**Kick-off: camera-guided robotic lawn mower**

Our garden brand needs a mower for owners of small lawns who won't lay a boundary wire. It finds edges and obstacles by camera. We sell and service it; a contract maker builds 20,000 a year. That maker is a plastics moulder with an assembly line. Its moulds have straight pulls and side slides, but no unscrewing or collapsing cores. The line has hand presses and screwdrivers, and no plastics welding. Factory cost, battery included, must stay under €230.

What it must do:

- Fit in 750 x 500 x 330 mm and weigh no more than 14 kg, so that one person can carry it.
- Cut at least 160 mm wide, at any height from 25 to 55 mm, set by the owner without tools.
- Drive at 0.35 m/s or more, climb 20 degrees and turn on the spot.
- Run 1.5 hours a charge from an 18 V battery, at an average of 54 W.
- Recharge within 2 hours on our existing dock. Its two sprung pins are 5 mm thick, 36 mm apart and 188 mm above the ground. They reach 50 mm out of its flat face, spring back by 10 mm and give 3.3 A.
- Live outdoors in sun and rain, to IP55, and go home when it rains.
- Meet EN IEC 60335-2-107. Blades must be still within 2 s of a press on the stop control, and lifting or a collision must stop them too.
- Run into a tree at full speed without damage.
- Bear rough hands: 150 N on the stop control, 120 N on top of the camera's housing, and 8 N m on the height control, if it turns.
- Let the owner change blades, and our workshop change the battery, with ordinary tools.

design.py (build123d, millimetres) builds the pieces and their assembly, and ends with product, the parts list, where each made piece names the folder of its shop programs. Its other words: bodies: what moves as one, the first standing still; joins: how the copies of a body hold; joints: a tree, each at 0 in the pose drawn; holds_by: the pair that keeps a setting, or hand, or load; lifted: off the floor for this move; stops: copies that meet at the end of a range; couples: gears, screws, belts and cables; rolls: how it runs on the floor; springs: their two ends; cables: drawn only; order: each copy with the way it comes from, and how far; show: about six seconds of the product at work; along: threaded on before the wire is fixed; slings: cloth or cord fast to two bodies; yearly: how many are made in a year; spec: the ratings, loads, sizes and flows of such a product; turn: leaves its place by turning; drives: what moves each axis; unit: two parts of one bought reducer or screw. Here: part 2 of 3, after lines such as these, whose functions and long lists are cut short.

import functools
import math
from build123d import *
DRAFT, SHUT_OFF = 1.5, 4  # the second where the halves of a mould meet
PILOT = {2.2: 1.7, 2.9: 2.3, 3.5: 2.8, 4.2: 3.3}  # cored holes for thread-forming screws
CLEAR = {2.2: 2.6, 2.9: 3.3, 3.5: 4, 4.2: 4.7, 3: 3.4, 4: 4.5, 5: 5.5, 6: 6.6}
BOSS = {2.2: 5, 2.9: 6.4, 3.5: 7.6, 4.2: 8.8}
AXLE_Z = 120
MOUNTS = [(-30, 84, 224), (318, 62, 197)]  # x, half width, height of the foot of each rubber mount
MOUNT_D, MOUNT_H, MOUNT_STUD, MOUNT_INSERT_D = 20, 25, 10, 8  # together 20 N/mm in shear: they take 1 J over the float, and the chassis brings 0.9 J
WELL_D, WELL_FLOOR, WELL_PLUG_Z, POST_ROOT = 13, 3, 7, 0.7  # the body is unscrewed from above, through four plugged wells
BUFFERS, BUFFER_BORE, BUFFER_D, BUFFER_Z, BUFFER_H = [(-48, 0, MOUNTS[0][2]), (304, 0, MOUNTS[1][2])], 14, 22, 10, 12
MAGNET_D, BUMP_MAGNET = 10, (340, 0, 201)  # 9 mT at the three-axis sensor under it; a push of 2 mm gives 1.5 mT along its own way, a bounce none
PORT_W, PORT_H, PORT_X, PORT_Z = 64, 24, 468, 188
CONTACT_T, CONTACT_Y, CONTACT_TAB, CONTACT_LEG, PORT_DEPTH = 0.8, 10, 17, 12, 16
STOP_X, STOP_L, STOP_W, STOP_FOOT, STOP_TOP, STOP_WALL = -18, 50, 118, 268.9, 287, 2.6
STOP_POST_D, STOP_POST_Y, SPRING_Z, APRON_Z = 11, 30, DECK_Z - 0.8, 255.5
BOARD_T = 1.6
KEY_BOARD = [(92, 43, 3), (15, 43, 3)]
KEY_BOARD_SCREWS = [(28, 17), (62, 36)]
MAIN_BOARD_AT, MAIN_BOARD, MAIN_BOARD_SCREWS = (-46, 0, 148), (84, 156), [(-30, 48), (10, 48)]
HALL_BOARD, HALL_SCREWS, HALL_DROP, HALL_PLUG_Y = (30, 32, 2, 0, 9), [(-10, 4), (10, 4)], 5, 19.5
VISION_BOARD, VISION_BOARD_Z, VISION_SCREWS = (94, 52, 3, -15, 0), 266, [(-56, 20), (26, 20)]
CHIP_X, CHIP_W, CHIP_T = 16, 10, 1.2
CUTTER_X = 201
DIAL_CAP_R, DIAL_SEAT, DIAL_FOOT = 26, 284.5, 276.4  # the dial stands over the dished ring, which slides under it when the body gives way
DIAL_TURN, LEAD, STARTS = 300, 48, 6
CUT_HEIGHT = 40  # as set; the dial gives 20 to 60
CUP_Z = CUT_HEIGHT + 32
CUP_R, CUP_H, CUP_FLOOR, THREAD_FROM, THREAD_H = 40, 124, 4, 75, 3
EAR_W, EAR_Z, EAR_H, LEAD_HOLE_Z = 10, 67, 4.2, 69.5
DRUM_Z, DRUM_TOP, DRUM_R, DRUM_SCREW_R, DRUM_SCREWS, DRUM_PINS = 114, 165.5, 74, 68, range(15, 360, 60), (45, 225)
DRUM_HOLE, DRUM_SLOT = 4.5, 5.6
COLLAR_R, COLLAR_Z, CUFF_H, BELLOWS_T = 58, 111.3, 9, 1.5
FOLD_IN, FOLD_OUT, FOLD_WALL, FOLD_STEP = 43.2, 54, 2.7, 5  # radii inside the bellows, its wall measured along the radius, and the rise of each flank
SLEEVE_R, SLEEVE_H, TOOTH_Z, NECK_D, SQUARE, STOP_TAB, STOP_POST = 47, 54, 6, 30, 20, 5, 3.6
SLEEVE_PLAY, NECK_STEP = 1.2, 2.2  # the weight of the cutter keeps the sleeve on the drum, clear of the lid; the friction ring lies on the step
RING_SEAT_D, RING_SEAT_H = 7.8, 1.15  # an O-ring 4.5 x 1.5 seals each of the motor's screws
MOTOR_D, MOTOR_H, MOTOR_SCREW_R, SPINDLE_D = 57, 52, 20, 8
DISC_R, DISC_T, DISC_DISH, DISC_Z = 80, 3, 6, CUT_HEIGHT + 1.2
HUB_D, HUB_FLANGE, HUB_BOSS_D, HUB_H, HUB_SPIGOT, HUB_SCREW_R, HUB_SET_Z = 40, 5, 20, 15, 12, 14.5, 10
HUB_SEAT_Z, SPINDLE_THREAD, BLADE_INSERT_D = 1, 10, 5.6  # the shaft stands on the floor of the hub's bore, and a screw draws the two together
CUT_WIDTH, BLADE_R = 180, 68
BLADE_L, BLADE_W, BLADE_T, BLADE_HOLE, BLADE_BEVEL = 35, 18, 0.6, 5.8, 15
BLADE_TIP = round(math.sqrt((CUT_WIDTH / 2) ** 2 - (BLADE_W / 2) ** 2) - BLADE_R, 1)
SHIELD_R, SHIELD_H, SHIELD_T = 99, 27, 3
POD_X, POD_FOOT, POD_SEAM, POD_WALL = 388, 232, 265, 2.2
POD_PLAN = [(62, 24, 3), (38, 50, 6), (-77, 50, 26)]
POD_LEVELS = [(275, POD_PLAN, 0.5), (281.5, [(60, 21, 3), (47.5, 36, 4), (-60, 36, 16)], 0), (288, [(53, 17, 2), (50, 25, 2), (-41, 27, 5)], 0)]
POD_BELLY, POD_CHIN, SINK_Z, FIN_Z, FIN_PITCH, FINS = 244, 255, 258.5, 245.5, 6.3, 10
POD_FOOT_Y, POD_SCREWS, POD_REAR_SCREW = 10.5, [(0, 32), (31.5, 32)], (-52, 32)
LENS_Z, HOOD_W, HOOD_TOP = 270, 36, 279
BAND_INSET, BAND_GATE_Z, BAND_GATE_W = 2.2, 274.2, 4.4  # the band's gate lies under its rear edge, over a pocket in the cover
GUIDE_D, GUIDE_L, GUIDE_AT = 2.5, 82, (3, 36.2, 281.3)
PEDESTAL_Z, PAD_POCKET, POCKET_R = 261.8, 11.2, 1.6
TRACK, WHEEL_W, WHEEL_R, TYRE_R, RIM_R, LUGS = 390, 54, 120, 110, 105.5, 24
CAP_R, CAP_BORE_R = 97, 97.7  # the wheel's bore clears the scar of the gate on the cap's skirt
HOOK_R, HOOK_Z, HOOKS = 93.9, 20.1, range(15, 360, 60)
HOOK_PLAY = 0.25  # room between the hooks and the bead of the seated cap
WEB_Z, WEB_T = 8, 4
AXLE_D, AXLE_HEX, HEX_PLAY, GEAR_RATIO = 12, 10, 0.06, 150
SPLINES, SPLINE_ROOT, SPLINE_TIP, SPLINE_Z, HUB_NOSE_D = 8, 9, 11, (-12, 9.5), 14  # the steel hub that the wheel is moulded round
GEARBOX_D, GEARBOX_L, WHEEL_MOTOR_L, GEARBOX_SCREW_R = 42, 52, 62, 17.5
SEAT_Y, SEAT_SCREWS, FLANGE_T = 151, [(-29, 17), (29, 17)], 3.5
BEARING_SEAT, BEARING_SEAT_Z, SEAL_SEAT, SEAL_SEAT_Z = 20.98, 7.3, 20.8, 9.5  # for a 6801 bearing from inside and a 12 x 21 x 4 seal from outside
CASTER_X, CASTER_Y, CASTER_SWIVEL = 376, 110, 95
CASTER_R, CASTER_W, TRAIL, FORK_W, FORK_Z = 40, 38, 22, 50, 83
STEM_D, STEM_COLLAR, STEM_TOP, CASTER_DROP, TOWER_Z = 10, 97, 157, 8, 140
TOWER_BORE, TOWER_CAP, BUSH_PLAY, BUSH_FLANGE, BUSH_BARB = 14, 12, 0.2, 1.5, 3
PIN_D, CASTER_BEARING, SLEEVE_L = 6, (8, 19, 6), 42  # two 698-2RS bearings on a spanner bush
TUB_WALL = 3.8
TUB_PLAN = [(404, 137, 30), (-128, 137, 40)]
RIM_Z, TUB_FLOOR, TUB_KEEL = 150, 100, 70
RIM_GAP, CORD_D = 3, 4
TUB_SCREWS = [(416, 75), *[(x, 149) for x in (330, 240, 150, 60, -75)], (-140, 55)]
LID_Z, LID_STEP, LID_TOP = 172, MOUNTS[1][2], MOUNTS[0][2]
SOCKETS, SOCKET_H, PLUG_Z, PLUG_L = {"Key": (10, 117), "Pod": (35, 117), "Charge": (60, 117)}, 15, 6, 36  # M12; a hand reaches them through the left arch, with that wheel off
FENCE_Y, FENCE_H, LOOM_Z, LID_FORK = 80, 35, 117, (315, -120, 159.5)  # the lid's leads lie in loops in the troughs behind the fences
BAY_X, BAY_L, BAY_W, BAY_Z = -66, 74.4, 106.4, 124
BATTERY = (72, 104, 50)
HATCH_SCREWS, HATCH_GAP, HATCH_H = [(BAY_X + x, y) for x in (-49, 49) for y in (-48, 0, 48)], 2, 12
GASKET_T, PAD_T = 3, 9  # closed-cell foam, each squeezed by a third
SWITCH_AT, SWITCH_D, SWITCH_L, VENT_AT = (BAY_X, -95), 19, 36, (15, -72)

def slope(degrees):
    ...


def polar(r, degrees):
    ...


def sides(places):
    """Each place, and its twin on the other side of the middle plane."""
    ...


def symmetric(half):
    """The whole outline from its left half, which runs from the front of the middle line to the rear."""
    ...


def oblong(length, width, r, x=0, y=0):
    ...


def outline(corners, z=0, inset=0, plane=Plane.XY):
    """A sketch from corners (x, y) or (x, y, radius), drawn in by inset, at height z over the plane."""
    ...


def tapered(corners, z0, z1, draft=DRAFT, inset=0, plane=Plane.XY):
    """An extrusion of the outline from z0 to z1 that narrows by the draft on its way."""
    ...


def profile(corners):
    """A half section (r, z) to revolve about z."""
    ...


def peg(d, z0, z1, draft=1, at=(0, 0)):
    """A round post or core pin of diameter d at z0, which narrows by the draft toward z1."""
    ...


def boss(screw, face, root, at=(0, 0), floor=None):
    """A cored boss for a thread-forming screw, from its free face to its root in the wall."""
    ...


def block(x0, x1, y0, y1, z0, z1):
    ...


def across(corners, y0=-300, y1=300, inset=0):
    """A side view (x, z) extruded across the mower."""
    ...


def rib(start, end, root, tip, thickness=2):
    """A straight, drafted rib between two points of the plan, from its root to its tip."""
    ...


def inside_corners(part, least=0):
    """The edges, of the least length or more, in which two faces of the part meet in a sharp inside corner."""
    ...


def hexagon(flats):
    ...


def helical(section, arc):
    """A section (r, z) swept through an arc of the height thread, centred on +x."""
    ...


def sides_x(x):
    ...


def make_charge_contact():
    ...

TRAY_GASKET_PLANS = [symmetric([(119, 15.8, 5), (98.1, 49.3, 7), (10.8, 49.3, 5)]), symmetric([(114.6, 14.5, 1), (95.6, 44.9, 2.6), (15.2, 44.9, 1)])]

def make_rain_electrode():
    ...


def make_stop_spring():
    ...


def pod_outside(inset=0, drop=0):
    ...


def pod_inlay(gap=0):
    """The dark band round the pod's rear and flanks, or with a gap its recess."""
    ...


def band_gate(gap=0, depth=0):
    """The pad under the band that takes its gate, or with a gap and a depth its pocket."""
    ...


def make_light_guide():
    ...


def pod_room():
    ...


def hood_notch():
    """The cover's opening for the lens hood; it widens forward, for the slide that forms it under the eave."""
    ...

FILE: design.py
def make_pod_cover():
    with BuildPart() as cover:
        add(pod_outside())
        add(across([(54, HOOD_TOP), (68, HOOD_TOP), (67.8, HOOD_TOP + 2.2, 1), (54, HOOD_TOP + 3.4)], -HOOD_W / 2 - 0.2, HOOD_W / 2 + 0.2))  # eave over the lens
        add(pod_room(), mode=Mode.SUBTRACT)
        add(hood_notch(), mode=Mode.SUBTRACT)
        for x, y in sides([*POD_SCREWS, POD_REAR_SCREW]):
            face = SINK_Z + POD_WALL
            add((peg(BOSS[2.9], face, POD_LEVELS[-1][0], -0.5, (x, y)) & pod_outside(1, 1.6) + block(-70, 60, -40, 40, face, POD_SEAM)) - peg(PILOT[2.9], face, face + (18 if x > -20 else 15), 0.5, (x, y)))
        add(tapered(oblong(5, 8, 0, POD_PLAN[-1][0] + 3.7), BAND_GATE_Z + 0.1, BAND_GATE_Z - 2.2, 1))  # floor of the gate's pocket
        add([pod_inlay(0.15), band_gate(0.15, 0.7)], mode=Mode.SUBTRACT)
        with Locations(*sides([GUIDE_AT])):
            add(tapered(oblong(GUIDE_L + 0.4, GUIDE_D + 0.1, 0), -GUIDE_D / 2, 5, -1), mode=Mode.SUBTRACT)
            add(tapered(oblong(16, 1.6, 0.6, -18), -5.5, -1.2, -1), mode=Mode.SUBTRACT)  # the lamp shines through here
    return cover.part


def make_pod_band():
    with BuildPart() as band:
        add(pod_inlay())
        add(pod_outside(), mode=Mode.INTERSECT)
        add(band_gate())
    return band.part


def sink_plan():
    return symmetric([(57.6, 22.4, 2), (36.2, 45.6, 4), (-10.5, 45.6, 3)])


def make_heat_sink(machined=True):
    plate = SINK_Z - 3
    with BuildPart() as fins:
        for k in range(-1, FINS - 1):
            x = k * FIN_PITCH
            add(across([(x - 1.5, plate), (x + 1.5, plate), (x + 1.05, FIN_Z), (x - 1.05, FIN_Z)], -50, 50))
        add(tapered(sink_plan(), plate, FIN_Z, 4, 0.6), mode=Mode.INTERSECT)
        add(tapered(oblong(19, 35, 0), plate, FIN_Z, -3), mode=Mode.SUBTRACT)
        add([tapered(oblong(6, 8, 0, x, y), plate, FIN_Z, -3) for x, y in sides(POD_SCREWS)], mode=Mode.SUBTRACT)
    with BuildPart() as sink:
        add(tapered(sink_plan(), plate, SINK_Z, 1.5))
        add(fins.part)
        add(peg(14.5, POD_FOOT, plate, -1.5))  # neck
        add([peg(6.4, POD_FOOT, plate, -1, at) for at in sides([(0, POD_FOOT_Y)])])
        add([rib((0, 0), at, plate, POD_FOOT + 0.5, 3.6) for at in sides([(0, POD_FOOT_Y)])])
        add(tapered(oblong(15, 15, 3, CHIP_X), SINK_Z, PEDESTAL_Z + 1, 5))  # pedestal for the processor
        add(peg(8, POD_FOOT, SINK_Z, -2), mode=Mode.SUBTRACT)
        add([peg(CLEAR[2.9], plate, SINK_Z, -3, at) for at in sides(POD_SCREWS)], mode=Mode.SUBTRACT)
        if machined:
            extrude(outline(oblong(PAD_POCKET, PAD_POCKET, POCKET_R, CHIP_X), PEDESTAL_Z), 2, dir=(0, 0, 1), mode=Mode.SUBTRACT)
            with Locations(*sides([(0, POD_FOOT_Y)])):  # M3
                add([peg(3, POD_FOOT, POD_FOOT + 9, 0), peg(2.5, POD_FOOT, POD_FOOT + 11, 0)], mode=Mode.SUBTRACT)
    return sink.part


def make_lens_hood():  # z points forward from the pod's face, y up from the lens
    floor, top = SINK_Z + POD_WALL - LENS_Z, HOOD_TOP - LENS_Z
    with BuildPart() as hood:
        add(tapered(oblong(HOOD_W, top - floor - 0.3, 0.5, 0, (top + floor) / 2 + 0.1), -3, 5, 0.6))
        add(tapered([(-16, floor + 1), (-16, POD_CHIN - LENS_Z, 2), (16, POD_CHIN - LENS_Z, 2), (16, floor + 1)], 0.3, 3.2, 3))
        add(tapered([(-21, floor + 0.2), (21, floor + 0.2), (21, 3), (17, top - 1.5), (-17, top - 1.5), (-21, 3)], -2.9, -5, 1))
        add(tapered(oblong(32, 1.6, 0, 0, floor + 0.8), 0.3, -5, 0.6))
        add(tapered(oblong(HOOD_W - 5, 14.4, 1), 5, 2, 1), mode=Mode.SUBTRACT)
        add(tapered(oblong(HOOD_W - 8, 12.6, 1), 2, -2.4, 1), mode=Mode.SUBTRACT)
        with Locations(*sides_x(11)):
            add(peg(BOSS[2.2], -13, -5, -0.75))
            add(peg(PILOT[2.2], -13, -5, 0.5), mode=Mode.SUBTRACT)
        add(peg(12, -5, -2.4, -1), mode=Mode.SUBTRACT)
    return hood.part


def make_window():
    with BuildPart() as glass:
        extrude(outline(oblong(HOOD_W - 5.6, 13.8, 1)), 2, dir=(0, 0, 1))
    return glass.part


def make_camera():  # z = 0 on its board's front
    with BuildPart() as camera:
        extrude(outline(oblong(28, 16, 1.5)), 1.2, dir=(0, 0, -1))
        extrude(outline(oblong(13, 13, 1)), 5, dir=(0, 0, 1))
        revolve(profile([(0, 5), (5, 5), (5, 10), (5.7, 10), (5.7, 13.4), (4, 13.4), (0, 14.4)]), Axis.Z)
        with Locations(*sides_x(11)):
            Cylinder(CLEAR[2.2] / 2, 4, mode=Mode.SUBTRACT)
    return camera.part


def make_processor():
    with BuildPart() as chip:
        extrude(outline(oblong(CHIP_W, CHIP_W, 0)), CHIP_T, dir=(0, 0, -1))
    return chip.part


def make_gap_pad():
    with BuildPart() as pad:
        extrude(outline(oblong(CHIP_W + 1, CHIP_W + 1, POCKET_R)), 3.5, dir=(0, 0, 1))
    return pad.part


def tread_seat():
    """The section along which the tread meets the wheel: over the rim and into a groove that keys it."""
    half, web = WHEEL_W / 2, WEB_Z + WEB_T
    return [(RIM_R, -half), (RIM_R - 0.5, half - 3), (RIM_R - 2.6, half - 3), (RIM_R - 2.8, web + 0.7), (RIM_R - 3.5, web), (CAP_R + 3.7, web), (CAP_R + 3, web + 0.7), (CAP_R + 2.8, half - 3), (CAP_BORE_R + 0.12, half - 3)]


def hook_flanks():
    return tapered(oblong(12, 11, 0, HOOK_R), WEB_Z - 1, WHEEL_W / 2, SHUT_OFF)


def hook_windows():
    """Through these the mould reaches the undersides of the cap's hooks, and a flat blade frees them."""
    low, rise = WEB_Z - 1, HOOK_Z - WEB_Z + 1
    window = across([(HOOK_R - rise * slope(0.6), low), (HOOK_R + 1.5 + rise * slope(SHUT_OFF), low), (HOOK_R + 1.5, HOOK_Z), (HOOK_R, HOOK_Z)]) & hook_flanks()
    return [Rot(0, 0, a) * window for a in HOOKS]


def splines():
    pitch = 360 / SPLINES
    return [(*polar(r, pitch * (k + share)), 0.5) for k in range(SPLINES) for r, share in ((SPLINE_ROOT, -0.3), (SPLINE_TIP, -0.18), (SPLINE_TIP, 0.18), (SPLINE_ROOT, 0.3))]


def hub_outside():
    low, high = SPLINE_Z
    return Solid.extrude(outline(splines(), low), (0, 0, high - low)) + peg(HUB_NOSE_D, high, WEB_Z + WEB_T, 0)


def make_wheel_hub():  # the wheel's screw clamps its floor on the shaft's end, steel on steel
    with BuildPart() as hub:
        add(hub_outside())
        extrude(outline(hexagon(AXLE_HEX + HEX_PLAY), SPLINE_Z[0]), WEB_Z - SPLINE_Z[0], dir=(0, 0, 1), mode=Mode.SUBTRACT)
        add(peg(CLEAR[6], WEB_Z, WEB_Z + WEB_T, 0), mode=Mode.SUBTRACT)
    return hub.part


def make_wheel():
    half, web, r = WHEEL_W / 2, WEB_Z + WEB_T, HOOK_R
    hook = across([(r - 1.25, web), (r + 0.1, web), (r, HOOK_Z), (r + 0.7, HOOK_Z), (r + 0.65, HOOK_Z + 0.6), (r - 0.15, HOOK_Z + 2.6), (r - 1.05, HOOK_Z + 2.6)]) & hook_flanks()
    with BuildPart() as wheel:
        revolve(profile([(CLEAR[6] / 2, WEB_Z), (RIM_R - 3.9, WEB_Z), (RIM_R - 3, -half), *tread_seat(), (CAP_BORE_R, web, 0.5), (CLEAR[6] / 2 + 0.1, web)]), Axis.Z)
        revolve(profile([(44.9, WEB_Z), (45.4, -half), (47.4, -half), (48, WEB_Z)]), Axis.Z)  # grass labyrinth
        add(peg(2 * SPLINE_TIP + 5.2, WEB_Z, SPLINE_Z[0]))
        with PolarLocations(0, 12):
            add(rib((46, 0), (RIM_R - 2.5, 0), WEB_Z, -20, 2.6))
        with PolarLocations(0, 6):
            add(rib((SPLINE_TIP + 1, 0), (46, 0), WEB_Z, -11, 2.6))
        fillet(inside_corners(wheel.part, 5), 1)
        add([Rot(0, 0, a) * hook for a in HOOKS])
        add(hook_windows(), mode=Mode.SUBTRACT)
        add(hub_outside(), mode=Mode.SUBTRACT)
    return wheel.part


def lug():
    """One lug on +x, from the middle of the tread to its face."""
    half = WHEEL_W / 2
    section = lambda z, less, tip: outline([(TYRE_R - 1.5, -4.4 + less), (tip, -2.3 + less, 0.8), (tip, 2.3 - less, 0.8), (TYRE_R - 1.5, 4.4 - less)], z).outer_wire()
    return Solid.make_loft([section(0, 0, WHEEL_R), section(half - 3.5, 0.3, WHEEL_R - 0.3), section(half, 0.5, WHEEL_R - 2)], ruled=True)


def make_tread():
    half = WHEEL_W / 2
    with BuildPart() as tread:
        revolve(profile([*tread_seat(), (CAP_BORE_R + 0.15, half), (TYRE_R, half), (TYRE_R + 0.5, 0), (TYRE_R, -half)]), Axis.Z)
        with PolarLocations(0, LUGS):
            add(lug())
        with PolarLocations(0, LUGS, 180 / LUGS):
            add(Rot(180, 0, 0) * lug())
    return tread.part


def three_spokes(root, waist, reach, tip, r):
    corners = [(root, -waist, 5), (reach, -tip, r), (reach, tip, r), (root, waist, 5)]
    return [(*tuple(Vector(x, y).rotate(Axis.Z, a))[:2], radius) for a in (0, 120, 240) for x, y, radius in corners]


def make_wheel_cap():
    seat, web, bore, ledge = WHEEL_W / 2 - 3, WEB_Z + WEB_T, HOOK_R + 0.9, HOOK_Z - HOOK_PLAY
    skirt = [(bore - 0.05, seat - 0.6), (bore, ledge), (bore - 0.6, ledge), (bore - 0.55, ledge - 0.8), (bore + 0.1, ledge - 2.6), (bore + 0.2, web), (CAP_R + 0.15, web)]  # with its bead
    face = [(CAP_R, seat + 2.6, 1), (70, seat + 6), (67, seat + 5.4, 20), (30, seat + 4.6, 100), (0, seat + 4.6)]
    lowered = lambda depth: Solid.revolve(profile([(0, 0), (CAP_R + 5, 0), (CAP_R + 5, seat + 2 - depth), (70, seat + 6 - depth), (30, seat + 4.6 - depth), (0, seat + 4.6 - depth)]), 360, Axis.Z)
    with BuildPart() as cap:
        revolve(profile([(0, seat + 1), (30, seat + 1), (70, seat + 2.2), *skirt, *face]), Axis.Z)
        groove = tapered(three_spokes(35, 14.5, 87.5, 14, 5), seat + 0.5, seat + 7, -25) - tapered(three_spokes(28.5, 11.5, 82.5, 11.5, 5), seat + 0.5, seat + 7, 25)
        add(groove - lowered(1.9), mode=Mode.SUBTRACT)
        add(tapered([p for a in (0, 120, 240) for p in ((*polar(26.5, a - 17), 3), (*polar(26.5, a + 17), 3))], seat + 3.8, seat + 6, -30), mode=Mode.SUBTRACT)
    return cap.part


def make_motor_mount(machined=True):  # z = 0 on the gearbox's face
    t = FLANGE_T
    with BuildPart() as mount:
        revolve(profile([(0, 14), (12.8, 14), (13, t), (39.3, t), (39.7, 25), (41.6, 25), (42, 0), (23.9, 0, 0.8), (23.7, -7), (21.4, -7), (21.2, 0, 0.6), (0, 0)]), Axis.Z)
        add([rib(polar(12, a), polar(40, a), t, 11) for a in (55, 125, 235, 305)])
        fillet(inside_corners(mount.part), 1)
        revolve(profile([(0, 0), (12.55, 0), (12.55, 2), (10.9, 2), (10.2, 2.7), (10.1, BEARING_SEAT_Z), (8.8, BEARING_SEAT_Z), (8.9, SEAL_SEAT_Z), (SEAL_SEAT / 2, SEAL_SEAT_Z), (SEAL_SEAT / 2 + 0.04, 13.5), (10.9, 14), (0, 14)]), Axis.Z, mode=Mode.SUBTRACT)
        if machined:
            add(peg(BEARING_SEAT, 2, BEARING_SEAT_Z, 0), mode=Mode.SUBTRACT)
        add([peg(CLEAR[4], 0, t, -1, polar(GEARBOX_SCREW_R, a)) for a in range(0, 360, 90)], mode=Mode.SUBTRACT)
        add([peg(CLEAR[4.2], 0, t, -1, at) for at in sides(SEAT_SCREWS)], mode=Mode.SUBTRACT)
    return mount.part


def make_gearmotor_case():
    r, joint, end = GEARBOX_D / 2, -GEARBOX_L, -GEARBOX_L - WHEEL_MOTOR_L
    with BuildPart() as case:
        revolve(profile([
            (0, end), (r - 1, end), (r, end + 1), (r, joint - 1), (r - 0.6, joint - 0.5), (r, joint), (r, -0.5), (r - 0.5, 0), (12.5, 0), (12.5, 2), (9, 2), (9, 1), (6.03, 1),
            (6.03, -12), (17, -12), (17, joint + 4), (2.53, joint + 4), (2.53, joint - 8), (11, joint - 8), (11, end + 10), (2.53, end + 10), (2.53, end + 3), (0, end + 3)]), Axis.Z)
        add([peg(4, 0, -9, 0, polar(GEARBOX_SCREW_R, a)) for a in range(0, 360, 90)], mode=Mode.SUBTRACT)
    return case.part


def make_gearmotor_rotor():
    joint, end = -GEARBOX_L, -GEARBOX_L - WHEEL_MOTOR_L
    with BuildPart() as rotor:
        revolve(profile([(0, end + 3.2), (2.5, end + 3.2), (2.5, end + 10.2), (10.5, end + 10.2), (10.5, joint - 8.2), (2.5, joint - 8.2), (2.5, joint + 4.2), (4, joint + 4.2), (4, joint + 12), (0, joint + 12)]), Axis.Z)
    return rotor.part


SHAFT_END = TRACK / 2 + WEB_Z - SEAT_Y


def make_gearmotor_output():
    with BuildPart() as output:
        revolve(profile([(0, -GEARBOX_L + 12.2), (16.5, -GEARBOX_L + 12.2), (16.5, -12.1), (AXLE_D / 2, -12.1), (AXLE_D / 2, SHAFT_END - 23.5), (AXLE_D / 2 - 0.5, SHAFT_END - 23), (0, SHAFT_END - 23)]), Axis.Z)
        extrude(outline(hexagon(AXLE_HEX), SHAFT_END - 23), 23, dir=(0, 0, 1))
        chamfer(output.edges().group_by(Axis.Z)[-1], 0.5)
        add(peg(6, SHAFT_END, SHAFT_END - 14, 0), mode=Mode.SUBTRACT)
    return output.part


def make_caster_fork():  # the wheel trails toward -x
    half, top = FORK_W / 2, FORK_Z + 4
    with BuildPart() as fork:
        add(across([(13, FORK_Z), (-TRAIL + 6, CASTER_R - 9, 8), (-TRAIL - 10, CASTER_R - 9, 8), (-TRAIL - 13, FORK_Z)], -half, half))
        add(tapered(oblong(120, FORK_W - 8.6, 0), FORK_Z, 25, -0.8), mode=Mode.SUBTRACT)
        add(across([(13, FORK_Z), (12.95, top, 2), (-TRAIL - 12.95, top, 2), (-TRAIL - 13, FORK_Z)], -half, half))
        add(peg(17.4, top, STEM_COLLAR))
        for x, y in sides([(9, half - 3), (-TRAIL - 8, half - 3)]):
            add(rib((0, 0), (x, y), top, top + 6, 2.6))
        add([peg(STEM_D - 0.1, (FORK_Z + STEM_COLLAR) / 2, end, -0.52) for end in (FORK_Z, STEM_COLLAR)], mode=Mode.SUBTRACT)
        with Locations((-TRAIL, 0, CASTER_R)):
            Cylinder(PIN_D / 2 + 0.05, FORK_W, rotation=(90, 0, 0), mode=Mode.SUBTRACT)
    return fork.part


def make_caster_wheel():
    r, half, seat, depth = CASTER_R, CASTER_W / 2, CASTER_BEARING[1] / 2 - 0.05, CASTER_BEARING[2]
    grooves = [(r - deep, z + dz) for z in (-13, 13) for deep, dz in ((0, -1), (0.9, -0.6), (0.9, 0.6), (0, 1))]
    hub = [(seat - 0.9, half - depth), (seat, half - depth), (seat, half - depth + 2.8), (seat + 0.05, half - 0.5), (seat + 0.5, half), (seat + 2.4, half), (seat + 2.6, 1.75), (r - 4.2, 1.75), (r - 3.8, half), (r, half, 3)]
    with BuildPart() as wheel:
        revolve(profile([(seat - 1.2, 0), *((x, -z, *corner) for x, z, *corner in hub), *grooves, *hub[::-1]]), Axis.Z)
        with PolarLocations(0, 6):
            add([rib((seat + 1.5, 0), (r - 3, 0), 0, tip, 2.2) for tip in (-13, 13)])
    return wheel.part


STEM_GROOVE = TOWER_Z + BUSH_BARB + CASTER_DROP
STEM = [(0, FORK_Z), (4.4, FORK_Z), (5, FORK_Z + 1), (5, STEM_COLLAR), (7, STEM_COLLAR), (7, TUB_FLOOR - BUSH_FLANGE), (5, TUB_FLOOR - BUSH_FLANGE), (5, STEM_TOP - 0.5), (4.6, STEM_TOP), (3.05, STEM_TOP), (3.05, STEM_TOP - 3), (0, STEM_TOP - 3)]
CASTER_PIN = [(0, FORK_W / 2 + 2), (4.3, FORK_W / 2 + 2), (5, FORK_W / 2 + 1.3), (5, FORK_W / 2), (3, FORK_W / 2), (3, -FORK_W / 2 - 2.5), (2.5, -FORK_W / 2 - 3), (0, -FORK_W / 2 - 3)]
PIN_GROOVE = -FORK_W / 2 - 0.85


def make_caster_stem():
    with BuildPart() as stem:
        revolve(profile(STEM), Axis.Z)
        revolve(profile(oblong(2, 1.05, 0, 5, STEM_GROOVE + 0.525)), Axis.Z, mode=Mode.SUBTRACT)
    return stem.part


def make_caster_pin():
    with BuildPart() as pin:
        revolve(profile(CASTER_PIN), Axis.Z)
        revolve(profile(oblong(1, 0.75, 0, 3, PIN_GROOVE + 0.375)), Axis.Z, mode=Mode.SUBTRACT)
    return pin.part


BUSH_NECK = TOWER_Z - TUB_FLOOR + BUSH_PLAY


def bush_shank():
    return peg(TOWER_BORE - BUSH_PLAY, 0, BUSH_NECK, 0.52)


def make_caster_bush():  # z = 0 under the tub; four barbed fingers snap over the tower, and the stem keeps them out
    top = TOWER_Z - TUB_FLOOR + BUSH_BARB
    with BuildPart() as bush:
        add(bush_shank())
        add(peg(18, 0, -BUSH_FLANGE))
        revolve(profile([(0, BUSH_NECK), (7.2, BUSH_NECK), (7.15, BUSH_NECK + 0.6), (6.3, top), (0, top)]), Axis.Z)
        add([peg(STEM_D + 0.15, top / 2, end, -0.52) for end in (-BUSH_FLANGE, top)], mode=Mode.SUBTRACT)
        add(peg(STEM_D + 1.6, -BUSH_FLANGE, -BUSH_FLANGE + 1, 45), mode=Mode.SUBTRACT)
        with PolarLocations(0, 2, 0, 180):
            add(tapered(oblong(20, 1.8, 0), top - 13, top, -1), mode=Mode.SUBTRACT)
    return bush.part


def make_motor_cup():
    r, pitch = CUP_R, LEAD / STARTS
    first = (DRUM_TOP + TOOTH_Z + pitch / 2 - CUP_Z) % pitch  # the ribs lie between the sleeve's teeth
    ribs = [(r + out, first + k * pitch + z) for k in range(7, 18) for out, z in ((0.1, -2.7), (THREAD_H, -1), (THREAD_H, 1), (0.1, 2.7))]
    thread = helical([(r - 1, ribs[0][1]), *ribs, (r - 1, ribs[-1][1])], 160) & block(0, 50, -r + 2.8, r - 2.8, THREAD_FROM, CUP_H - 0.5)  # it stops short of the mould's parting
    with BuildPart() as cup:
        revolve(profile([(4.6, -5), (10.8, -5), (11, 0), (r - 1.3, 0), (r - 0.3, 1.2), (r - 0.2, CUFF_H), (r, CUFF_H), (r, CUP_H), (r - 2.5, CUP_H), (r - 3.6, CUP_FLOOR, 1.5), (11.05, CUP_FLOOR), (11.05, 2), (8, 2), (8, -2.2), (4.5, -2.2)]), Axis.Z)
        add([thread, thread.rotate(Axis.Z, 180, transform=True)])
        for side in (-1, 1):
            add(across([(EAR_W / 2, EAR_Z + 0.2), (EAR_W / 2, EAR_Z + EAR_H - 0.2), (0, EAR_Z + EAR_H), (-EAR_W / 2, EAR_Z + EAR_H - 0.2), (-EAR_W / 2, EAR_Z + 0.2), (0, EAR_Z)], side * (r - 1.5), side * (SLEEVE_R - 0.3)))
        with PolarLocations(MOTOR_SCREW_R, 6):
            add([peg(CLEAR[4], 0, CUP_FLOOR, -1), peg(RING_SEAT_D, CUP_FLOOR - RING_SEAT_H, CUP_FLOOR, -1)], mode=Mode.SUBTRACT)
        add(Plane.YZ * peg(8.6, -r + 5, -r - 1, -2, (0, LEAD_HOLE_Z)), mode=Mode.SUBTRACT)
    return cup.part


def bellows_folds():
    """The inside of the bellows, from its cuff on the cup to its flange on the tub."""
    cuff, flange = CUP_Z + CUFF_H, COLLAR_Z - 0.3
    folds = [(FOLD_IN if k % 2 else FOLD_OUT, cuff + 0.5 + (k + 1) * FOLD_STEP) for k in range(5)]
    return [(CUP_R - 0.5, CUP_Z + 0.5), (CUP_R - 0.5, cuff - 0.2), (CUP_R + 0.2, cuff + 0.5), *folds, (FOLD_OUT + 1.4, flange + BELLOWS_T)]


def make_bellows():  # a clamp holds its cuff, and the drum squeezes its flange by a fifth
    inside, flange, bead = bellows_folds(), COLLAR_Z - 0.3, COLLAR_R + 2.8
    rim = [(bead, flange + BELLOWS_T), (bead, DRUM_Z - 0.2), (bead + 2.2, DRUM_Z - 0.2), (bead + 2.2, flange), (FOLD_OUT + FOLD_WALL, flange)]
    outside = [(r + FOLD_WALL, z, 0.6) for r, z in inside[3:-1]][::-1]
    with BuildPart() as bellows:
        revolve(profile([*inside[:3], *((*fold, 0.6) for fold in inside[3:-1]), inside[-1], *rim, *outside, (CUP_R + 1.5, CUP_Z + CUFF_H - 0.2), (CUP_R + 1.5, CUP_Z + 0.5)]), Axis.Z)
    return bellows.part


def make_bellows_clamp():
    r = CUP_R + 1.2
    with BuildPart() as clamp:
        add(make_ring(2 * r, 2 * r + 1.2, 0, 7))
        add(block(-4, 4, r + 0.3, r + 3.4, 0, 7))
    return clamp.part


def make_guide_drum():
    foot, bore, land = DRUM_Z + 3.5, CUP_R + 0.25, COLLAR_Z + 0.8 * BELLOWS_T
    press = [(COLLAR_R - 0.1, DRUM_Z, 1), (COLLAR_R, land), (COLLAR_R + 2.4, land), (COLLAR_R + 2.5, DRUM_Z, 0.5)]
    with BuildPart() as drum:
        revolve(profile([(bore + 0.1, TUB_FLOOR + 7.8), (42.2, TUB_FLOOR + 7.8), (42.35, DRUM_Z, 1), *press, (DRUM_R, DRUM_Z), (DRUM_R - 0.1, foot), (47.5, foot), (SLEEVE_R, DRUM_TOP), (44.1, DRUM_TOP), (43.6, foot), (bore + 0.5, foot), (bore, foot - 1)]), Axis.Z)
        add([tapered(oblong(EAR_W + 0.3, 120, 0), foot, DRUM_TOP, -0.5), tapered(oblong(30, 9, 0, -45), foot, DRUM_TOP, -0.5)], mode=Mode.SUBTRACT)
        for a in (0, 120, 240):  # ribs whose tips centre the sleeve
            add([rib(polar(45.5, a), polar(53, a), foot, DRUM_TOP, 3), rib(polar(SLEEVE_R + 0.25, a), polar(52.4, a), DRUM_TOP, DRUM_TOP + 3, 1.9)])
        for side in (-1, 1):  # end stops of the dial
            y = side * (STOP_TAB + STOP_POST) / 2
            stop = tapered(oblong(11.5, STOP_POST, 0, 51.2, y), DRUM_TOP + 10, foot, -0.5) - tapered(oblong(10, 20, 0, 42.4), DRUM_TOP, DRUM_TOP + 11, -0.5)
            add(Rot(0, 0, side * DIAL_TURN / 2) * stop)
        fillet(inside_corners(drum.part).filter_by_position(Axis.Z, foot - 0.1, foot + 0.1), 1.2)
        fillet(inside_corners(drum.part, 40), 0.8)
        add([peg(DRUM_HOLE, DRUM_Z, foot, -1, polar(DRUM_SCREW_R, a)) for a in DRUM_SCREWS], mode=Mode.SUBTRACT)
        add(peg(CLEAR[3.5], DRUM_Z, foot, -1, polar(DRUM_SCREW_R, DRUM_PINS[0])), mode=Mode.SUBTRACT)  # one pin places the drum, and the other turns it by a slot
        add(Rot(0, 0, DRUM_PINS[1]) * tapered(oblong(DRUM_SLOT, CLEAR[3.5], CLEAR[3.5] / 2 - 0.1, DRUM_SCREW_R), DRUM_Z, foot, -1), mode=Mode.SUBTRACT)
    return drum.part


def sleeve_window():
    """The opening through which the mould reaches the top of a tooth."""
    return tapered(oblong(26, 33, 0, 50), 0, SLEEVE_H + 1, -SHUT_OFF) & Pos(0, 0, TOOTH_Z) * helical([(30, 0), (75, 0), (75, 70), (30, 70)], 70)

def make_lift_sleeve():  # z = 0 on the drum
    r, h, seat = SLEEVE_R, SLEEVE_H, DIAL_SEAT - DRUM_TOP
    tooth = Pos(0, 0, TOOTH_Z) * helical([(CUP_R + 0.35, -1.2), (45.4, -1.2), (45.2, 2.9), (43.3, 2.9), (CUP_R + 0.35, 1.2)], 38)
    with BuildPart() as sleeve:
        revolve(profile([(44, 0), (r - 0.05, 0), (r, 4), (r - 0.5, h, 2), (NECK_D / 2 + 2.1, h, 1), (NECK_D / 2 + 2, h + NECK_STEP), (NECK_D / 2, h + NECK_STEP), (NECK_D / 2 - 0.3, h + 29), (NECK_D / 2 - 1, h + 30), (0, h + 30), (0, h + 27), (NECK_D / 2 - 3.2, h + 27, 1.2), (NECK_D / 2 - 2.8, h - 3), (43.5, h - 3, 1.2)]), Axis.Z)
        add([sleeve_window().rotate(Axis.Z, a, transform=True) for a in (60, 180, 300)], mode=Mode.SUBTRACT)
        add([tooth.rotate(Axis.Z, a, transform=True) for a in (60, 180, 300)])
        add(tapered(oblong(SQUARE, SQUARE, 2.2), seat, h + 30, -0.55))
        chamfer(sleeve.edges().group_by(Axis.Z)[-1], 0.8)
        add(tapered(oblong(SQUARE - 5.2, SQUARE - 5.2, 1), seat - 3, h + 27, -0.55), mode=Mode.SUBTRACT)
        add(peg(BOSS[4.2], seat - 3, seat - 17, 0.75))
        add(peg(PILOT[4.2], seat, seat - 15, 0.5), mode=Mode.SUBTRACT)
        add(tapered(oblong(11, STOP_TAB, 0, r + 3.5), 4, 10, 0.6))
    return sleeve.part


def make_cutter_stator():  # z = 0 on its face
    r = MOTOR_D / 2
    with BuildPart() as stator:
        revolve(profile([(4.03, -2), (11, -2), (11, 0), (r - 0.5, 0), (r, 0.5), (r, MOTOR_H - 1.5), (r - 1.5, MOTOR_H), (0, MOTOR_H), (0, MOTOR_H - 2), (4.03, MOTOR_H - 2), (4.03, MOTOR_H - 9), (14, MOTOR_H - 9), (14, 9), (4.03, 9)]), Axis.Z)
        add([peg(4, 0, 8, 0, polar(MOTOR_SCREW_R, a)) for a in range(0, 360, 60)], mode=Mode.SUBTRACT)
    return stator.part


HUB_Z = DISC_Z + DISC_DISH + DISC_T
SPINDLE_TIP = HUB_Z + HUB_SEAT_Z - CUP_Z - CUP_FLOOR


def make_cutter_rotor():
    tip, r = SPINDLE_TIP, SPINDLE_D / 2
    with BuildPart() as rotor:
        revolve(profile([(0, tip), (r - 0.5, tip), (r, tip + 0.5), (r, 9.1), (13.5, 9.1), (13.5, MOTOR_H - 9.1), (r, MOTOR_H - 9.1), (r, MOTOR_H - 2.5), (0, MOTOR_H - 2.5)]), Axis.Z)
        add([block(r - 0.5, r + 1, -r, r, tip + 4, tip + HUB_H - 2), peg(4, tip, tip + SPINDLE_THREAD, 0)], mode=Mode.SUBTRACT)
    return rotor.part


def make_disc_hub():  # z = 0 on the disc
    r, neck, spigot, c = HUB_D / 2, HUB_BOSS_D / 2, HUB_SPIGOT / 2 - 0.05, 0.5
    with BuildPart() as hub:
        revolve(profile([(0, -DISC_T), (spigot - c, -DISC_T), (spigot, -DISC_T + c), (spigot, 0), (r - c, 0), (r, c), (r, HUB_FLANGE - c), (r - c, HUB_FLANGE), (neck, HUB_FLANGE, 0.4), (neck, HUB_H - c), (neck - c, HUB_H), (0, HUB_H)]), Axis.Z)
        add([peg(SPINDLE_D + 0.02, HUB_SEAT_Z, HUB_H, 0), peg(CLEAR[4], -DISC_T, HUB_SEAT_Z, 0)], mode=Mode.SUBTRACT)
        revolve(profile([(0, HUB_H - 4.4), (4.4, HUB_H), (0, HUB_H)]), Axis.Z, mode=Mode.SUBTRACT)
        with PolarLocations(HUB_SCREW_R, 3, 60):  # M4
            add(peg(4, 0, HUB_FLANGE, 0), mode=Mode.SUBTRACT)
        add(Plane.YZ * peg(4, 0, neck, 0, (0, HUB_SET_Z)), mode=Mode.SUBTRACT)
    return hub.part


def make_cutting_disc():
    r, t, dish = DISC_R, DISC_T, DISC_DISH
    with BuildPart() as disc:
        revolve(profile([(HUB_SPIGOT / 2 + 0.05, dish), (23, dish, 5), (44, 0, 5), (r, 0), (r - 0.2, t + 3), (r - 2.4, t + 3), (r - 2.6, t), (44.5, t, 5), (23.5, dish + t, 5), (HUB_SPIGOT / 2 + 0.1, dish + t)]), Axis.Z)
        with PolarLocations(0, 3):
            add(peg(2 * BLADE_INSERT_D + 0.6, t, 8, 1, (BLADE_R, 0)))
            add([rib((BLADE_R, 0), end, t - 1, 6.5) for end in ((36, 0), (r - 1.5, 0))])
            add([peg(BLADE_INSERT_D, 0, 8, 0, (BLADE_R, 0)), peg(BLADE_INSERT_D + 0.8, 0, 0.5, 45, (BLADE_R, 0))], mode=Mode.SUBTRACT)
        with PolarLocations(HUB_SCREW_R, 3, 60):
            add(peg(CLEAR[4], dish, dish + t, -1), mode=Mode.SUBTRACT)
    return disc.part


def make_blade():
    half, run = BLADE_W / 2, BLADE_T / slope(BLADE_BEVEL)
    with BuildPart() as blade:
        extrude(outline([(-half, 0), (half, 0), (half - run, BLADE_T), (run - half, BLADE_T)], BLADE_TIP - BLADE_L, plane=Plane.YZ), BLADE_L, dir=(1, 0, 0))
        Cylinder(BLADE_HOLE / 2, 4, mode=Mode.SUBTRACT)
    return blade.part


SHOULDER = DISC_Z - CUT_HEIGHT
RELIEF_D, RELIEF_L = 3.1, 1.2
BLADE_SCREW = [(0, -3), (3.5, -3), (4.5, -1.8), (4.5, 0), (2.75, 0), (2.75, SHOULDER), (2, SHOULDER), (2, SHOULDER + 6.6), (1.6, SHOULDER + 7), (0, SHOULDER + 7)]


def make_blade_screw():  # M4 with a plain shoulder; z = 0 under the blade
    with BuildPart() as screw:
        revolve(profile(BLADE_SCREW), Axis.Z)
        revolve(profile(oblong(2, RELIEF_L, 0, RELIEF_D / 2 + 1, SHOULDER + RELIEF_L / 2)), Axis.Z, mode=Mode.SUBTRACT)
        extrude(outline(hexagon(2.5), -3), 2, dir=(0, 0, 1), mode=Mode.SUBTRACT)
    return screw.part


def make_blade_shield():  # z = 0 under the cup
    r, t = SHIELD_R, SHIELD_T
    with BuildPart() as shield:
        revolve(profile([(11.3, 0), (r - 17, 0, 10), (r - 0.5, -17, 10), (r, -SHIELD_H), (r - t, -SHIELD_H), (r - t - 0.4, -18.2, 7), (r - 18.2, -t, 7), (11.2, -t)]), Axis.Z)
        with PolarLocations(0, 12):
            add(rib((CUP_R + 8, 0), (r - 23, 0), 0, 4))
        add([peg(CLEAR[4] if a % 120 else 9, -t, 0, -1, polar(MOTOR_SCREW_R, a)) for a in range(0, 360, 60)], mode=Mode.SUBTRACT)
        add(tapered(oblong(11, 7, 1.5, r - 9.5), -20, 0, -1), mode=Mode.SUBTRACT)  # way for the key of the hub's set screw
    return shield.part


def tub_room(wall=0):
    """The tub's outside, or with a wall its inside."""
    keel, floor = TUB_KEEL + wall, TUB_FLOOR + wall
    belly = across([(-140, keel), (42 - wall / 3, keel, 20 - wall), (82 - wall / 3, floor, 20 + wall), (420, floor), (420, 170), (-140, 170)])
    room = (tapered(symmetric(TUB_PLAN), RIM_Z, TUB_KEEL - 10, DRAFT, wall) & belly).solid()
    underside = Shell([face for face in room.faces() if face.normal_at().Z < -0.5])
    return room.fillet(7 - wall, [edge for edge in underside.edges() if sum(edge in face.edges() for face in underside.faces()) == 1])


def ears(z0, z1):
    """The screw ears round the rim."""
    places = sides(TUB_SCREWS)
    return [tapered(oblong(14, 21, 4, x, y - math.copysign(3.5, y)) if abs(y) > 140 else oblong(21, 14, 4, x - math.copysign(3.5, x), y), z0, z1, 1) for x, y in places]


def frame(z0, z1, outer, inner, draft=1):
    """A drafted band along the rim, between two insets of the tub's plan."""
    plan = symmetric(TUB_PLAN)
    return tapered(plan, z0, z1, draft, outer) - tapered(plan, z0, z1, -draft, inner)


def motor_seat(side):
    """Collar and bosses on the tub's side, and their holes; along y."""
    plane = Plane((0, 0, AXLE_Z), x_dir=(1, 0, 0), z_dir=(0, side, 0))
    wall = TUB_PLAN[0][1] - 2.5
    solids = [peg(54, SEAT_Y - 1.5, wall, -1), *(peg(BOSS[4.2], SEAT_Y, wall, -1, at) for at in sides(SEAT_SCREWS))]
    holes = [peg(48.2, SEAT_Y, wall - 4, 0.6), *(peg(PILOT[4.2], SEAT_Y, wall + 2.5, 0.5, at) for at in sides(SEAT_SCREWS))]
    return [plane * s for s in solids], [plane * h for h in holes]


def make_tub():
    w, floor, keel = TUB_WALL, TUB_FLOOR + TUB_WALL, TUB_KEEL + TUB_WALL
    bay, half = oblong(BAY_L, BAY_W, 4, BAY_X), TUB_PLAN[0][1] - w
    x0, y0, z0 = MAIN_BOARD_AT
    with BuildPart() as tub:
        add(tub_room())
        add(tub_room(w), mode=Mode.SUBTRACT)
        # battery bay, open below
        add(tapered(bay, keel, BAY_Z + w, 1, -w))
        add(tapered(bay, TUB_KEEL, BAY_Z, 1), mode=Mode.SUBTRACT)
        fillet(inside_corners(tub.part), 1.2)
        add([frame(RIM_Z, RIM_Z - 3.5, -5.5, 1), *ears(RIM_Z, RIM_Z - 3.5)])
        add([frame(RIM_Z, RIM_Z + RIM_GAP, -5.5, -3.5), frame(RIM_Z, RIM_Z + RIM_GAP, 1.8, w)])  # groove of the rim seal
        add([peg(CLEAR[4.2], RIM_Z - 3.5, RIM_Z, -1, at) for at in sides(TUB_SCREWS)], mode=Mode.SUBTRACT)
        # floor ribs
        add([rib((x, -half), (x, half), floor, floor + 10, 2.4) for x in (105, 290, 335)])
        add([rib((105, y), (401, y), floor, floor + 10, 2.4) for y in (-FENCE_Y, FENCE_Y)])
        add([rib((105, y), (290, y), floor, floor + FENCE_H, 2.4) for y in (-FENCE_Y, FENCE_Y)])
        add([Pos(CUTTER_X, 0) * rib(polar(COLLAR_R + 1, a), polar(reach, a), floor, floor + 6, 2.4) for a, reach in ((0, 89), (90, FENCE_Y), (180, 96), (270, FENCE_Y))])
        add([rib((-25, y), (48, y), keel, keel + 14, 2.4) for y in (-100, -40, 40, 100)])
        add([rib((-2, y), (36, y), TUB_KEEL, TUB_KEEL - 12, 2.6) for y in range(-100, 101, 25)])  # guard comb behind the disc
        # the bay's way for the leads, the main board's bosses, the switch and the hatch's screws
        add(tapered(oblong(9, 22, 3, BAY_X - 29), BAY_Z, BAY_Z + w, -2), mode=Mode.SUBTRACT)
        add([boss(2.9, z0, BAY_Z + w, (x0 + x, y), z0 - 18) for x, y in sides(MAIN_BOARD_SCREWS)])
        add(peg(SWITCH_D + 0.3, TUB_KEEL, keel, -1, SWITCH_AT), mode=Mode.SUBTRACT)
        with Locations(*HATCH_SCREWS):
            add(peg(BOSS[4.2], keel, TUB_KEEL + 15))
            add(peg(PILOT[4.2], TUB_KEEL, TUB_KEEL + 12.5, 0.5), mode=Mode.SUBTRACT)
        # cutter opening, with the collar that the bellows seals on, and the bosses and pins of the drum
        with Locations((CUTTER_X, 0)):
            add(peg(2 * COLLAR_R + 6.2, floor, COLLAR_Z))
            add(peg(2 * COLLAR_R, TUB_FLOOR, COLLAR_Z), mode=Mode.SUBTRACT)
            add([boss(3.5, DRUM_Z, floor, polar(DRUM_SCREW_R, a)) for a in DRUM_SCREWS])
            add([peg(CLEAR[3.5] - 0.15, DRUM_Z + 3, floor, -0.6, polar(DRUM_SCREW_R, a)) for a in DRUM_PINS])
        # caster towers
        with Locations(*sides([(CASTER_X, CASTER_Y)])):
            add(peg(19.4, TOWER_Z, floor, -0.75))
            add([rib(polar(8, a), polar(18, a), floor, TOWER_Z - TOWER_CAP, 2.4) for a in range(0, 360, 90)])
            add([peg(TOWER_BORE, TUB_FLOOR, TOWER_Z, 0.52), peg(TOWER_BORE + 1.2, TUB_FLOOR, TUB_FLOOR + 1, 45)], mode=Mode.SUBTRACT)
        for side in (-1, 1):
            solids, holes = motor_seat(side)
            add(solids)
            fillet(tub.edges(Select.NEW).filter_by(GeomType.ELLIPSE), 0.8)
            add(holes, mode=Mode.SUBTRACT)
    return tub.part


def make_rim_seal():
    path = outline(symmetric(TUB_PLAN), 0, -0.85).outer_wire()
    with BuildPart() as seal:
        add(Solid.sweep(Face(Wire.make_circle(CORD_D / 2, Plane(path @ 0, z_dir=path % 0))), path))
    return seal.part


def lid_tiers(wall=0):
    flange = RIM_Z + RIM_GAP
    low = tapered(symmetric(TUB_PLAN), flange, LID_Z - wall, 3, TUB_WALL + 0.3 + wall)
    step = tapered(oblong(134, 168, 22, 298), LID_Z - wall, LID_STEP - wall, 3, wall - wall * slope(3))
    top = tapered(oblong(342, 204, 26, 97), LID_Z - wall, LID_TOP - wall, 3, wall - wall * slope(3))
    return [tier.fillet(6 - wall, tier.edges().group_by(Axis.Z)[-1]) for tier in (low, step, top)]


def hall_boards():
    """Where the Hall boards hang under the lid, parts down: over each caster."""
    return [Location((CASTER_X, side * CASTER_Y, LID_Z - TUB_WALL - HALL_DROP), (180, 0, 90 - 90 * side)) for side in (-1, 1)]


BUMP_BOARD = Location((*BUMP_MAGNET[:2], LID_STEP - TUB_WALL - HALL_DROP), (180, 0, 0))


def make_lid():
    w, flange, sleeve = TUB_WALL, RIM_Z + RIM_GAP, DRUM_TOP + SLEEVE_H + SLEEVE_PLAY
    with BuildPart() as room:
        add(lid_tiers(w))
        fillet(inside_corners(room.part), 1.5 * w)
    with BuildPart() as lid:
        add(lid_tiers())
        fillet(inside_corners(lid.part), w / 2)
        add(room.part, mode=Mode.SUBTRACT)
        add([frame(flange, flange + 3.5, -5.5, w + 2), *ears(flange, flange + 3.5), frame(flange, flange - 4, w + 0.3, 2 * w + 0.3)])
        foot, spigot = inside_corners(lid.part).filter_by(Plane.XY).group_by(Axis.Z)[::-1]
        fillet(foot, w / 2)
        fillet(spigot, 0.5)
        with Locations(*sides(TUB_SCREWS)):
            add([peg(BOSS[4.2] + 0.4, flange, RIM_Z), peg(BOSS[4.2] + 0.4, flange, RIM_Z + 15.5)])
            add(peg(PILOT[4.2], RIM_Z, RIM_Z + 13.2, 0.5), mode=Mode.SUBTRACT)
        with Locations((CUTTER_X, 0)):  # bearing and seal of the sleeve's neck
            add(peg(42, LID_TOP, sleeve + 7.2))
            add([peg(2 * SLEEVE_R + 4, LID_TOP - w, sleeve, 30), peg(NECK_D + 7, sleeve, sleeve + 1.6, 30)], mode=Mode.SUBTRACT)  # the cone leads the ring in
            add([peg(NECK_D + 5.2, sleeve, sleeve + 4.6, 0.6), peg(NECK_D + 0.6, sleeve + 4.6, sleeve + 7.2, -1)], mode=Mode.SUBTRACT)
        add([rib((x, -97), (x, 97), LID_TOP - w, LID_TOP - w - 10, 2.4) for x in (-10, 40, 90, 140)])
        add([rib((-69, y), (140, y), LID_TOP - w, LID_TOP - w - 10, 2.4) for y in (-50, 0, 50)])
        fillet(inside_corners(lid.part).filter_by_position(Axis.Z, LID_STEP + 5, LID_TOP).filter_by_position(Axis.X, -80, 145), 1.2)
        for place in [*hall_boards(), BUMP_BOARD]:
            add([place * peg(BOSS[2.2], 0, -HALL_DROP, -0.75, at) for at in HALL_SCREWS])
            add([place * peg(PILOT[2.2], 0, -HALL_DROP - 0.8, 0.5, at) for at in HALL_SCREWS], mode=Mode.SUBTRACT)
        for x, y, z in sides(MOUNTS):  # blind bosses for the inserts
            add(peg(2 * MOUNT_INSERT_D, z - w, z - MOUNT_STUD - 3.5, 1, (x, y)))
            add([peg(MOUNT_INSERT_D, z, z - MOUNT_STUD - 1, 0, (x, y)), peg(MOUNT_INSERT_D + 0.8, z, z - 0.5, 45, (x, y))], mode=Mode.SUBTRACT)
        with Locations(*BUFFERS):  # hollow posts of the buffers
            add([peg(BUFFER_BORE + 3, 0, BUFFER_Z), peg(BUFFER_BORE + 0.6, BUFFER_Z, BUFFER_Z + BUFFER_H)])
            add(peg(BUFFER_BORE - 4.6, -w - 10, BUFFER_Z + BUFFER_H - 3, 0.6), mode=Mode.SUBTRACT)
        x, y, z = LID_FORK
        add([rib((x - 4, y + dy), (x + 4, y + dy), LID_Z - w, z - 3, 2.4) for dy in (-2.65, 2.65)])
        add([peg(12.3, LID_Z - w, LID_Z, -1, at) for at in SOCKETS.values()], mode=Mode.SUBTRACT)
        add(peg(12.3, LID_TOP - w, LID_TOP, -1, VENT_AT), mode=Mode.SUBTRACT)
    return lid.part


def make_hatch():  # z = 0 on its upper face
    plan = oblong(BAY_L + 38, BAY_W + 18, 8)
    with BuildPart() as hatch:
        add(tapered(plan, 0, -HATCH_H, 1))
        add(tapered(plan, -3.2, -HATCH_H, -1.5, 2.6), mode=Mode.SUBTRACT)
        add([rib((-BAY_L / 2 - 17.5, y), (BAY_L / 2 + 17.5, y), -3.2, 0.5 - HATCH_H, 2.2) for y in (-36, -12, 12, 36)])
        with Locations(*[(x - BAY_X, y) for x, y in HATCH_SCREWS]):
            add(peg(BOSS[4.2], 0, HATCH_GAP))
            add(peg(CLEAR[4.2], -3.2, HATCH_GAP, -1), mode=Mode.SUBTRACT)
    return hatch.part


GASKET_PLANS, PAD_PLAN = (oblong(BAY_L + 14, BAY_W + 14, 7), oblong(BAY_L + 1, BAY_W + 1, 4)), oblong(56, 88, 5)


def make_hatch_gasket():
    return gasket(*GASKET_PLANS)


def make_tray_gasket():
    return gasket(*TRAY_GASKET_PLANS)


def gasket(outer, inner):
    with BuildPart() as ring:
        extrude(outline(outer), GASKET_T, dir=(0, 0, 1))
        extrude(outline(inner), GASKET_T, dir=(0, 0, 1), mode=Mode.SUBTRACT)
    return ring.part


def make_battery_pad():
    with BuildPart() as pad:
        extrude(outline(PAD_PLAN), PAD_T, dir=(0, 0, 1))
    return pad.part


def make_battery():  # ten 18650 cells with their protection board, in a case
    length, width, height = BATTERY
    with BuildPart() as pack:
        extrude(outline(oblong(length, width, 5)), height, dir=(0, 0, 1))
        chamfer(pack.edges().filter_by(Plane.XY), 2)
        extrude(outline(oblong(7, 18, 2, -29), height), 3, dir=(0, 0, 1))
    return pack.part


def board(corners, screws, hole):
    with BuildPart() as plate:
        extrude(outline(corners), BOARD_T, dir=(0, 0, 1))
        with Locations(*screws):
            Cylinder(hole / 2, 3 * BOARD_T, mode=Mode.SUBTRACT)
    return plate.part


def make_main_board():
    return board(oblong(*MAIN_BOARD, 3), sides(MAIN_BOARD_SCREWS), 3.2)


def make_key_board():
    return board(symmetric(KEY_BOARD), sides(KEY_BOARD_SCREWS), 3.2)


def make_hall_board():
    return board(oblong(*HALL_BOARD), HALL_SCREWS, 2.5)


def make_bump_board():
    return board(oblong(*HALL_BOARD), HALL_SCREWS, 2.5)


def make_vision_board():
    return board(oblong(*VISION_BOARD), sides(VISION_SCREWS), 2.5)


def make_tapping_screw(d, length):
    head, height = 0.95 * d, 0.83 * d
    with BuildPart() as screw:
        revolve(profile([(0, -length), (0.1 * d, -length), (d / 2, 0.8 * d - length), (d / 2, 0), (head, 0), (head, 0.55 * height), (0.63 * d, height), (0, height)]), Axis.Z)
        with Locations((0, 0, height)), PolarLocations(0, 2, 0, 180):
            Box(d, 0.2 * d, height, mode=Mode.SUBTRACT)
    return screw.part


def make_screw(d, length, head, height, crown, key):
    """A machine screw; its head narrows to the crown, and has a socket for the key."""
    with BuildPart() as screw:
        revolve(profile([(0, -length), (0.39 * d, -length), (d / 2, 0.12 * d - length), (d / 2, 0), (head / 2, 0), (head / 2, 0.4 * height), (crown / 2, height), (0, height)]), Axis.Z)
        extrude(outline(hexagon(key), height), 0.55 * height, dir=(0, 0, -1), mode=Mode.SUBTRACT)
    return screw.part


def make_set_screw():
    with BuildPart() as screw:
        revolve(profile([(0, -6), (1.55, -6), (2, -5.5), (2, 0), (0, 0)]), Axis.Z)
        extrude(outline(hexagon(2)), 2, dir=(0, 0, -1), mode=Mode.SUBTRACT)
    return screw.part


def make_ring(bore, outside, z0, z1):
    """A washer, an insert, a bearing's ring or a shaft seal."""
    with BuildPart() as ring:
        revolve(profile([(bore / 2, z0), (outside / 2, z0), (outside / 2, z1), (bore / 2, z1)]), Axis.Z)
    return ring.part


def make_o_ring(bore, cord):
    with BuildPart() as ring:
        Torus((bore + cord) / 2, cord / 2)
    return ring.part


def make_e_clip(groove, outside, thickness):
    with BuildPart() as clip:
        add(make_ring(groove, outside, 0, thickness))
        add(block(0, outside, -0.41 * groove, 0.41 * groove, 0, thickness), mode=Mode.SUBTRACT)
    return clip.part


def make_magnet(d=6):
    with BuildPart() as magnet:
        add(peg(d, 0, 3, 0))
        chamfer(magnet.edges().filter_by(GeomType.CIRCLE), 0.15)
    return magnet.part


def make_rubber_mount():  # M6 stud below, M6 hole above
    r = MOUNT_D / 2
    with BuildPart() as mount:
        revolve(profile([(0, -MOUNT_STUD), (3, -MOUNT_STUD), (3, 0), (r, 0), (r, MOUNT_H), (3, MOUNT_H), (3, MOUNT_H - 8.5), (0, MOUNT_H - 8.5)]), Axis.Z)
    return mount.part


def make_well_plug():
    with BuildPart() as plug:
        add(peg(WELL_D + 0.7, 0, 3, 0))
        chamfer(plug.edges().group_by(Axis.Z)[0], 0.6)
    return plug.part


def make_socket():  # its pins and its sealing ring are left out
    with BuildPart() as socket:
        revolve(profile([(0, -9), (6, -9), (6, SOCKET_H), (0, SOCKET_H)]), Axis.Z)
        extrude(outline(hexagon(16)), 3.5, dir=(0, 0, 1))
    return socket.part


def make_plug():  # z = 0 under its knurled nut
    seat = SOCKET_H - PLUG_Z
    with BuildPart() as plug:
        revolve(profile([(6, 0), (7.5, 0), (7.5, 12), (6.5, 13), (6.5, PLUG_L - 10), (4, PLUG_L), (0, PLUG_L), (0, seat), (6, seat)]), Axis.Z)
    return plug.part


def make_lock_nut(d, flats):
    with BuildPart() as nut:
        extrude(outline(hexagon(flats)), 3, dir=(0, 0, 1))
        Cylinder(d / 2, 8, mode=Mode.SUBTRACT)
    return nut.part


def make_vent():  # its membrane and sealing ring are left out
    with BuildPart() as vent:
        revolve(profile([(0, -10), (6, -10), (6, 0), (7.8, 0), (7.8, 7.5, 1), (0, 7.5)]), Axis.Z)
        extrude(outline(hexagon(16)), 3, dir=(0, 0, 1))
        add([peg(8, -10, 6, 0), block(-9, 9, -3, 3, 3.5, 6), block(-3, 3, -9, 9, 3.5, 6)], mode=Mode.SUBTRACT)
    return vent.part


def make_main_switch():  # z = 0 on the panel's outside, its two 6.3 blades inside
    r = SWITCH_D / 2
    with BuildPart() as switch:
        revolve(profile([(0, -3), (7, -3), (7, -2), (10.2, -2), (11, -1.2), (11, 0), (r, 0), (r, 14), (r - 1, 14), (r - 1, SWITCH_L - 8), (0, SWITCH_L - 8)]), Axis.Z)
        add([block(x - 0.4, x + 0.4, -3.15, 3.15, SWITCH_L - 8, SWITCH_L) for x in (-4, 4)])
    return switch.part


def make_tower_cap():
    with BuildPart() as cap:
        revolve(profile([(9.5, 0), (10.7, 0), (10.7, 31.2, 2), (0, 31.2), (0, 30), (9.5, 30, 0.8)]), Axis.Z)
    return cap.part


def down(x, y, z):
    """The place of a screw that is driven downward."""
    return Location((x, y, z))


def up(x, y, z):
    """The place of a screw that is driven upward."""
    return Location((x, y, z), (180, 0, 0))


def axle(y):
    """A place on the rear axle, its z outward."""
    return Plane((0, y, AXLE_Z), x_dir=(1, 0, 0), z_dir=(0, math.copysign(1, y), 0)).location


def forward(x, z):
    """A place on the middle plane, its z forward and its y up."""
    return Plane((x, 0, z), x_dir=(0, 1, 0), z_dir=(1, 0, 0)).location


def on_cutter(r, angles, z):
    return [(CUTTER_X + polar(r, a)[0], polar(r, a)[1], z) for a in angles]


WHEELS = [axle(-TRACK / 2), axle(TRACK / 2)]
SEATS = [axle(-SEAT_Y), axle(SEAT_Y)]
CASTERS = [Location((CASTER_X, side * CASTER_Y, 0), (0, 0, CASTER_SWIVEL)) for side in (-1, 1)]
CASTER_AXLES = [caster * Location((-TRAIL, 0, CASTER_R), (90, 0, 0)) for caster in CASTERS]
CASTER_BEARINGS = [place * Pos(0, 0, z) for place in CASTER_AXLES for z in (-CASTER_W / 2, CASTER_W / 2 - CASTER_BEARING[2])]
BLADES = [Pos(CUTTER_X, 0, CUT_HEIGHT) * Rot(0, 0, a) * Pos(BLADE_R, 0, 0) for a in (0, 120, 240)]
POD, PORT, HOOD = Pos(POD_X, 0, 0), forward(PORT_X, PORT_Z), forward(POD_X + POD_PLAN[0][0], LENS_Z)
CONTACTS = [PORT * Rot(0, 0, a) * Pos(CONTACT_Y, 0, -PORT_DEPTH) for a in (180, 0)]
STOP_POSTS = sides([(STOP_X, STOP_POST_Y)])
WELLS = [(x, y, z + MOUNT_H + WELL_FLOOR) for x, y, z in sides(MOUNTS)]
HATCH_Z = TUB_KEEL - HATCH_GAP

if __name__ == "__main__":
    tapping = functools.cache(make_tapping_screw)
    pan = functools.cache(lambda d, length: make_screw(d, length, {3: 5.6, 4: 8}[d], {3: 2.4, 4: 3.1}[d], 1.15 * d, 0.6 * d))
    socket_m4, button_m6 = make_screw(4, 10, 7, 4, 6.8, 3), functools.cache(lambda length: make_screw(6, length, 10.5, 3.3, 5.2, 4))
    wheel, tread, wheel_cap, motor_mount = make_wheel(), make_tread(), make_wheel_cap(), make_motor_mount()
    gear_case, gear_rotor, gear_output = make_gearmotor_case(), make_gearmotor_rotor(), make_gearmotor_output()
    fork, caster_wheel, stem, pin, bush = make_caster_fork(), make_caster_wheel(), make_caster_stem(), make_caster_pin(), make_caster_bush()
    blade, blade_screw, hall_board, magnet = make_blade(), make_blade_screw(), make_hall_board(), make_magnet()
    contact, electrode, spring, light_guide = make_charge_contact(), make_rain_electrode(), make_stop_spring(), make_light_guide()
    rubber_mount, socket, m12_plug, m12_nut, large_magnet = make_rubber_mount(), make_socket(), make_plug(), make_lock_nut(12, 15), make_magnet(MAGNET_D)
    assembly = Compound(children=[
        Location() * make_tub(),  # Tub-1
        Location() * make_lid(),  # Lid-1
        Pos(0, 0, RIM_Z + RIM_GAP / 2) * make_rim_seal(),  # Rim seal-1
        *[up(x, y, RIM_Z - 3.5) * tapping(4.2, 16) for x, y in sides(TUB_SCREWS)],  # Tub screw
        Pos(*SOCKETS["Key"], LID_Z) * socket,  # Key socket-1
        Pos(*SOCKETS["Pod"], LID_Z) * socket,  # Pod socket-1
        Pos(*SOCKETS["Charge"], LID_Z) * socket,  # Charge socket-1
        *[up(x, y, LID_Z - TUB_WALL) * m12_nut for x, y in SOCKETS.values()],  # Socket nut
        Pos(*SOCKETS["Key"], LID_Z + PLUG_Z) * m12_plug,  # Key plug-1
        Pos(*SOCKETS["Pod"], LID_Z + PLUG_Z) * m12_plug,  # Pod plug-1
        Pos(*SOCKETS["Charge"], LID_Z + PLUG_Z) * m12_plug,  # Charge plug-1
        Pos(*VENT_AT, LID_TOP) * make_vent(),  # Vent-1
        up(*VENT_AT, LID_TOP - TUB_WALL) * m12_nut,  # Vent nut-1
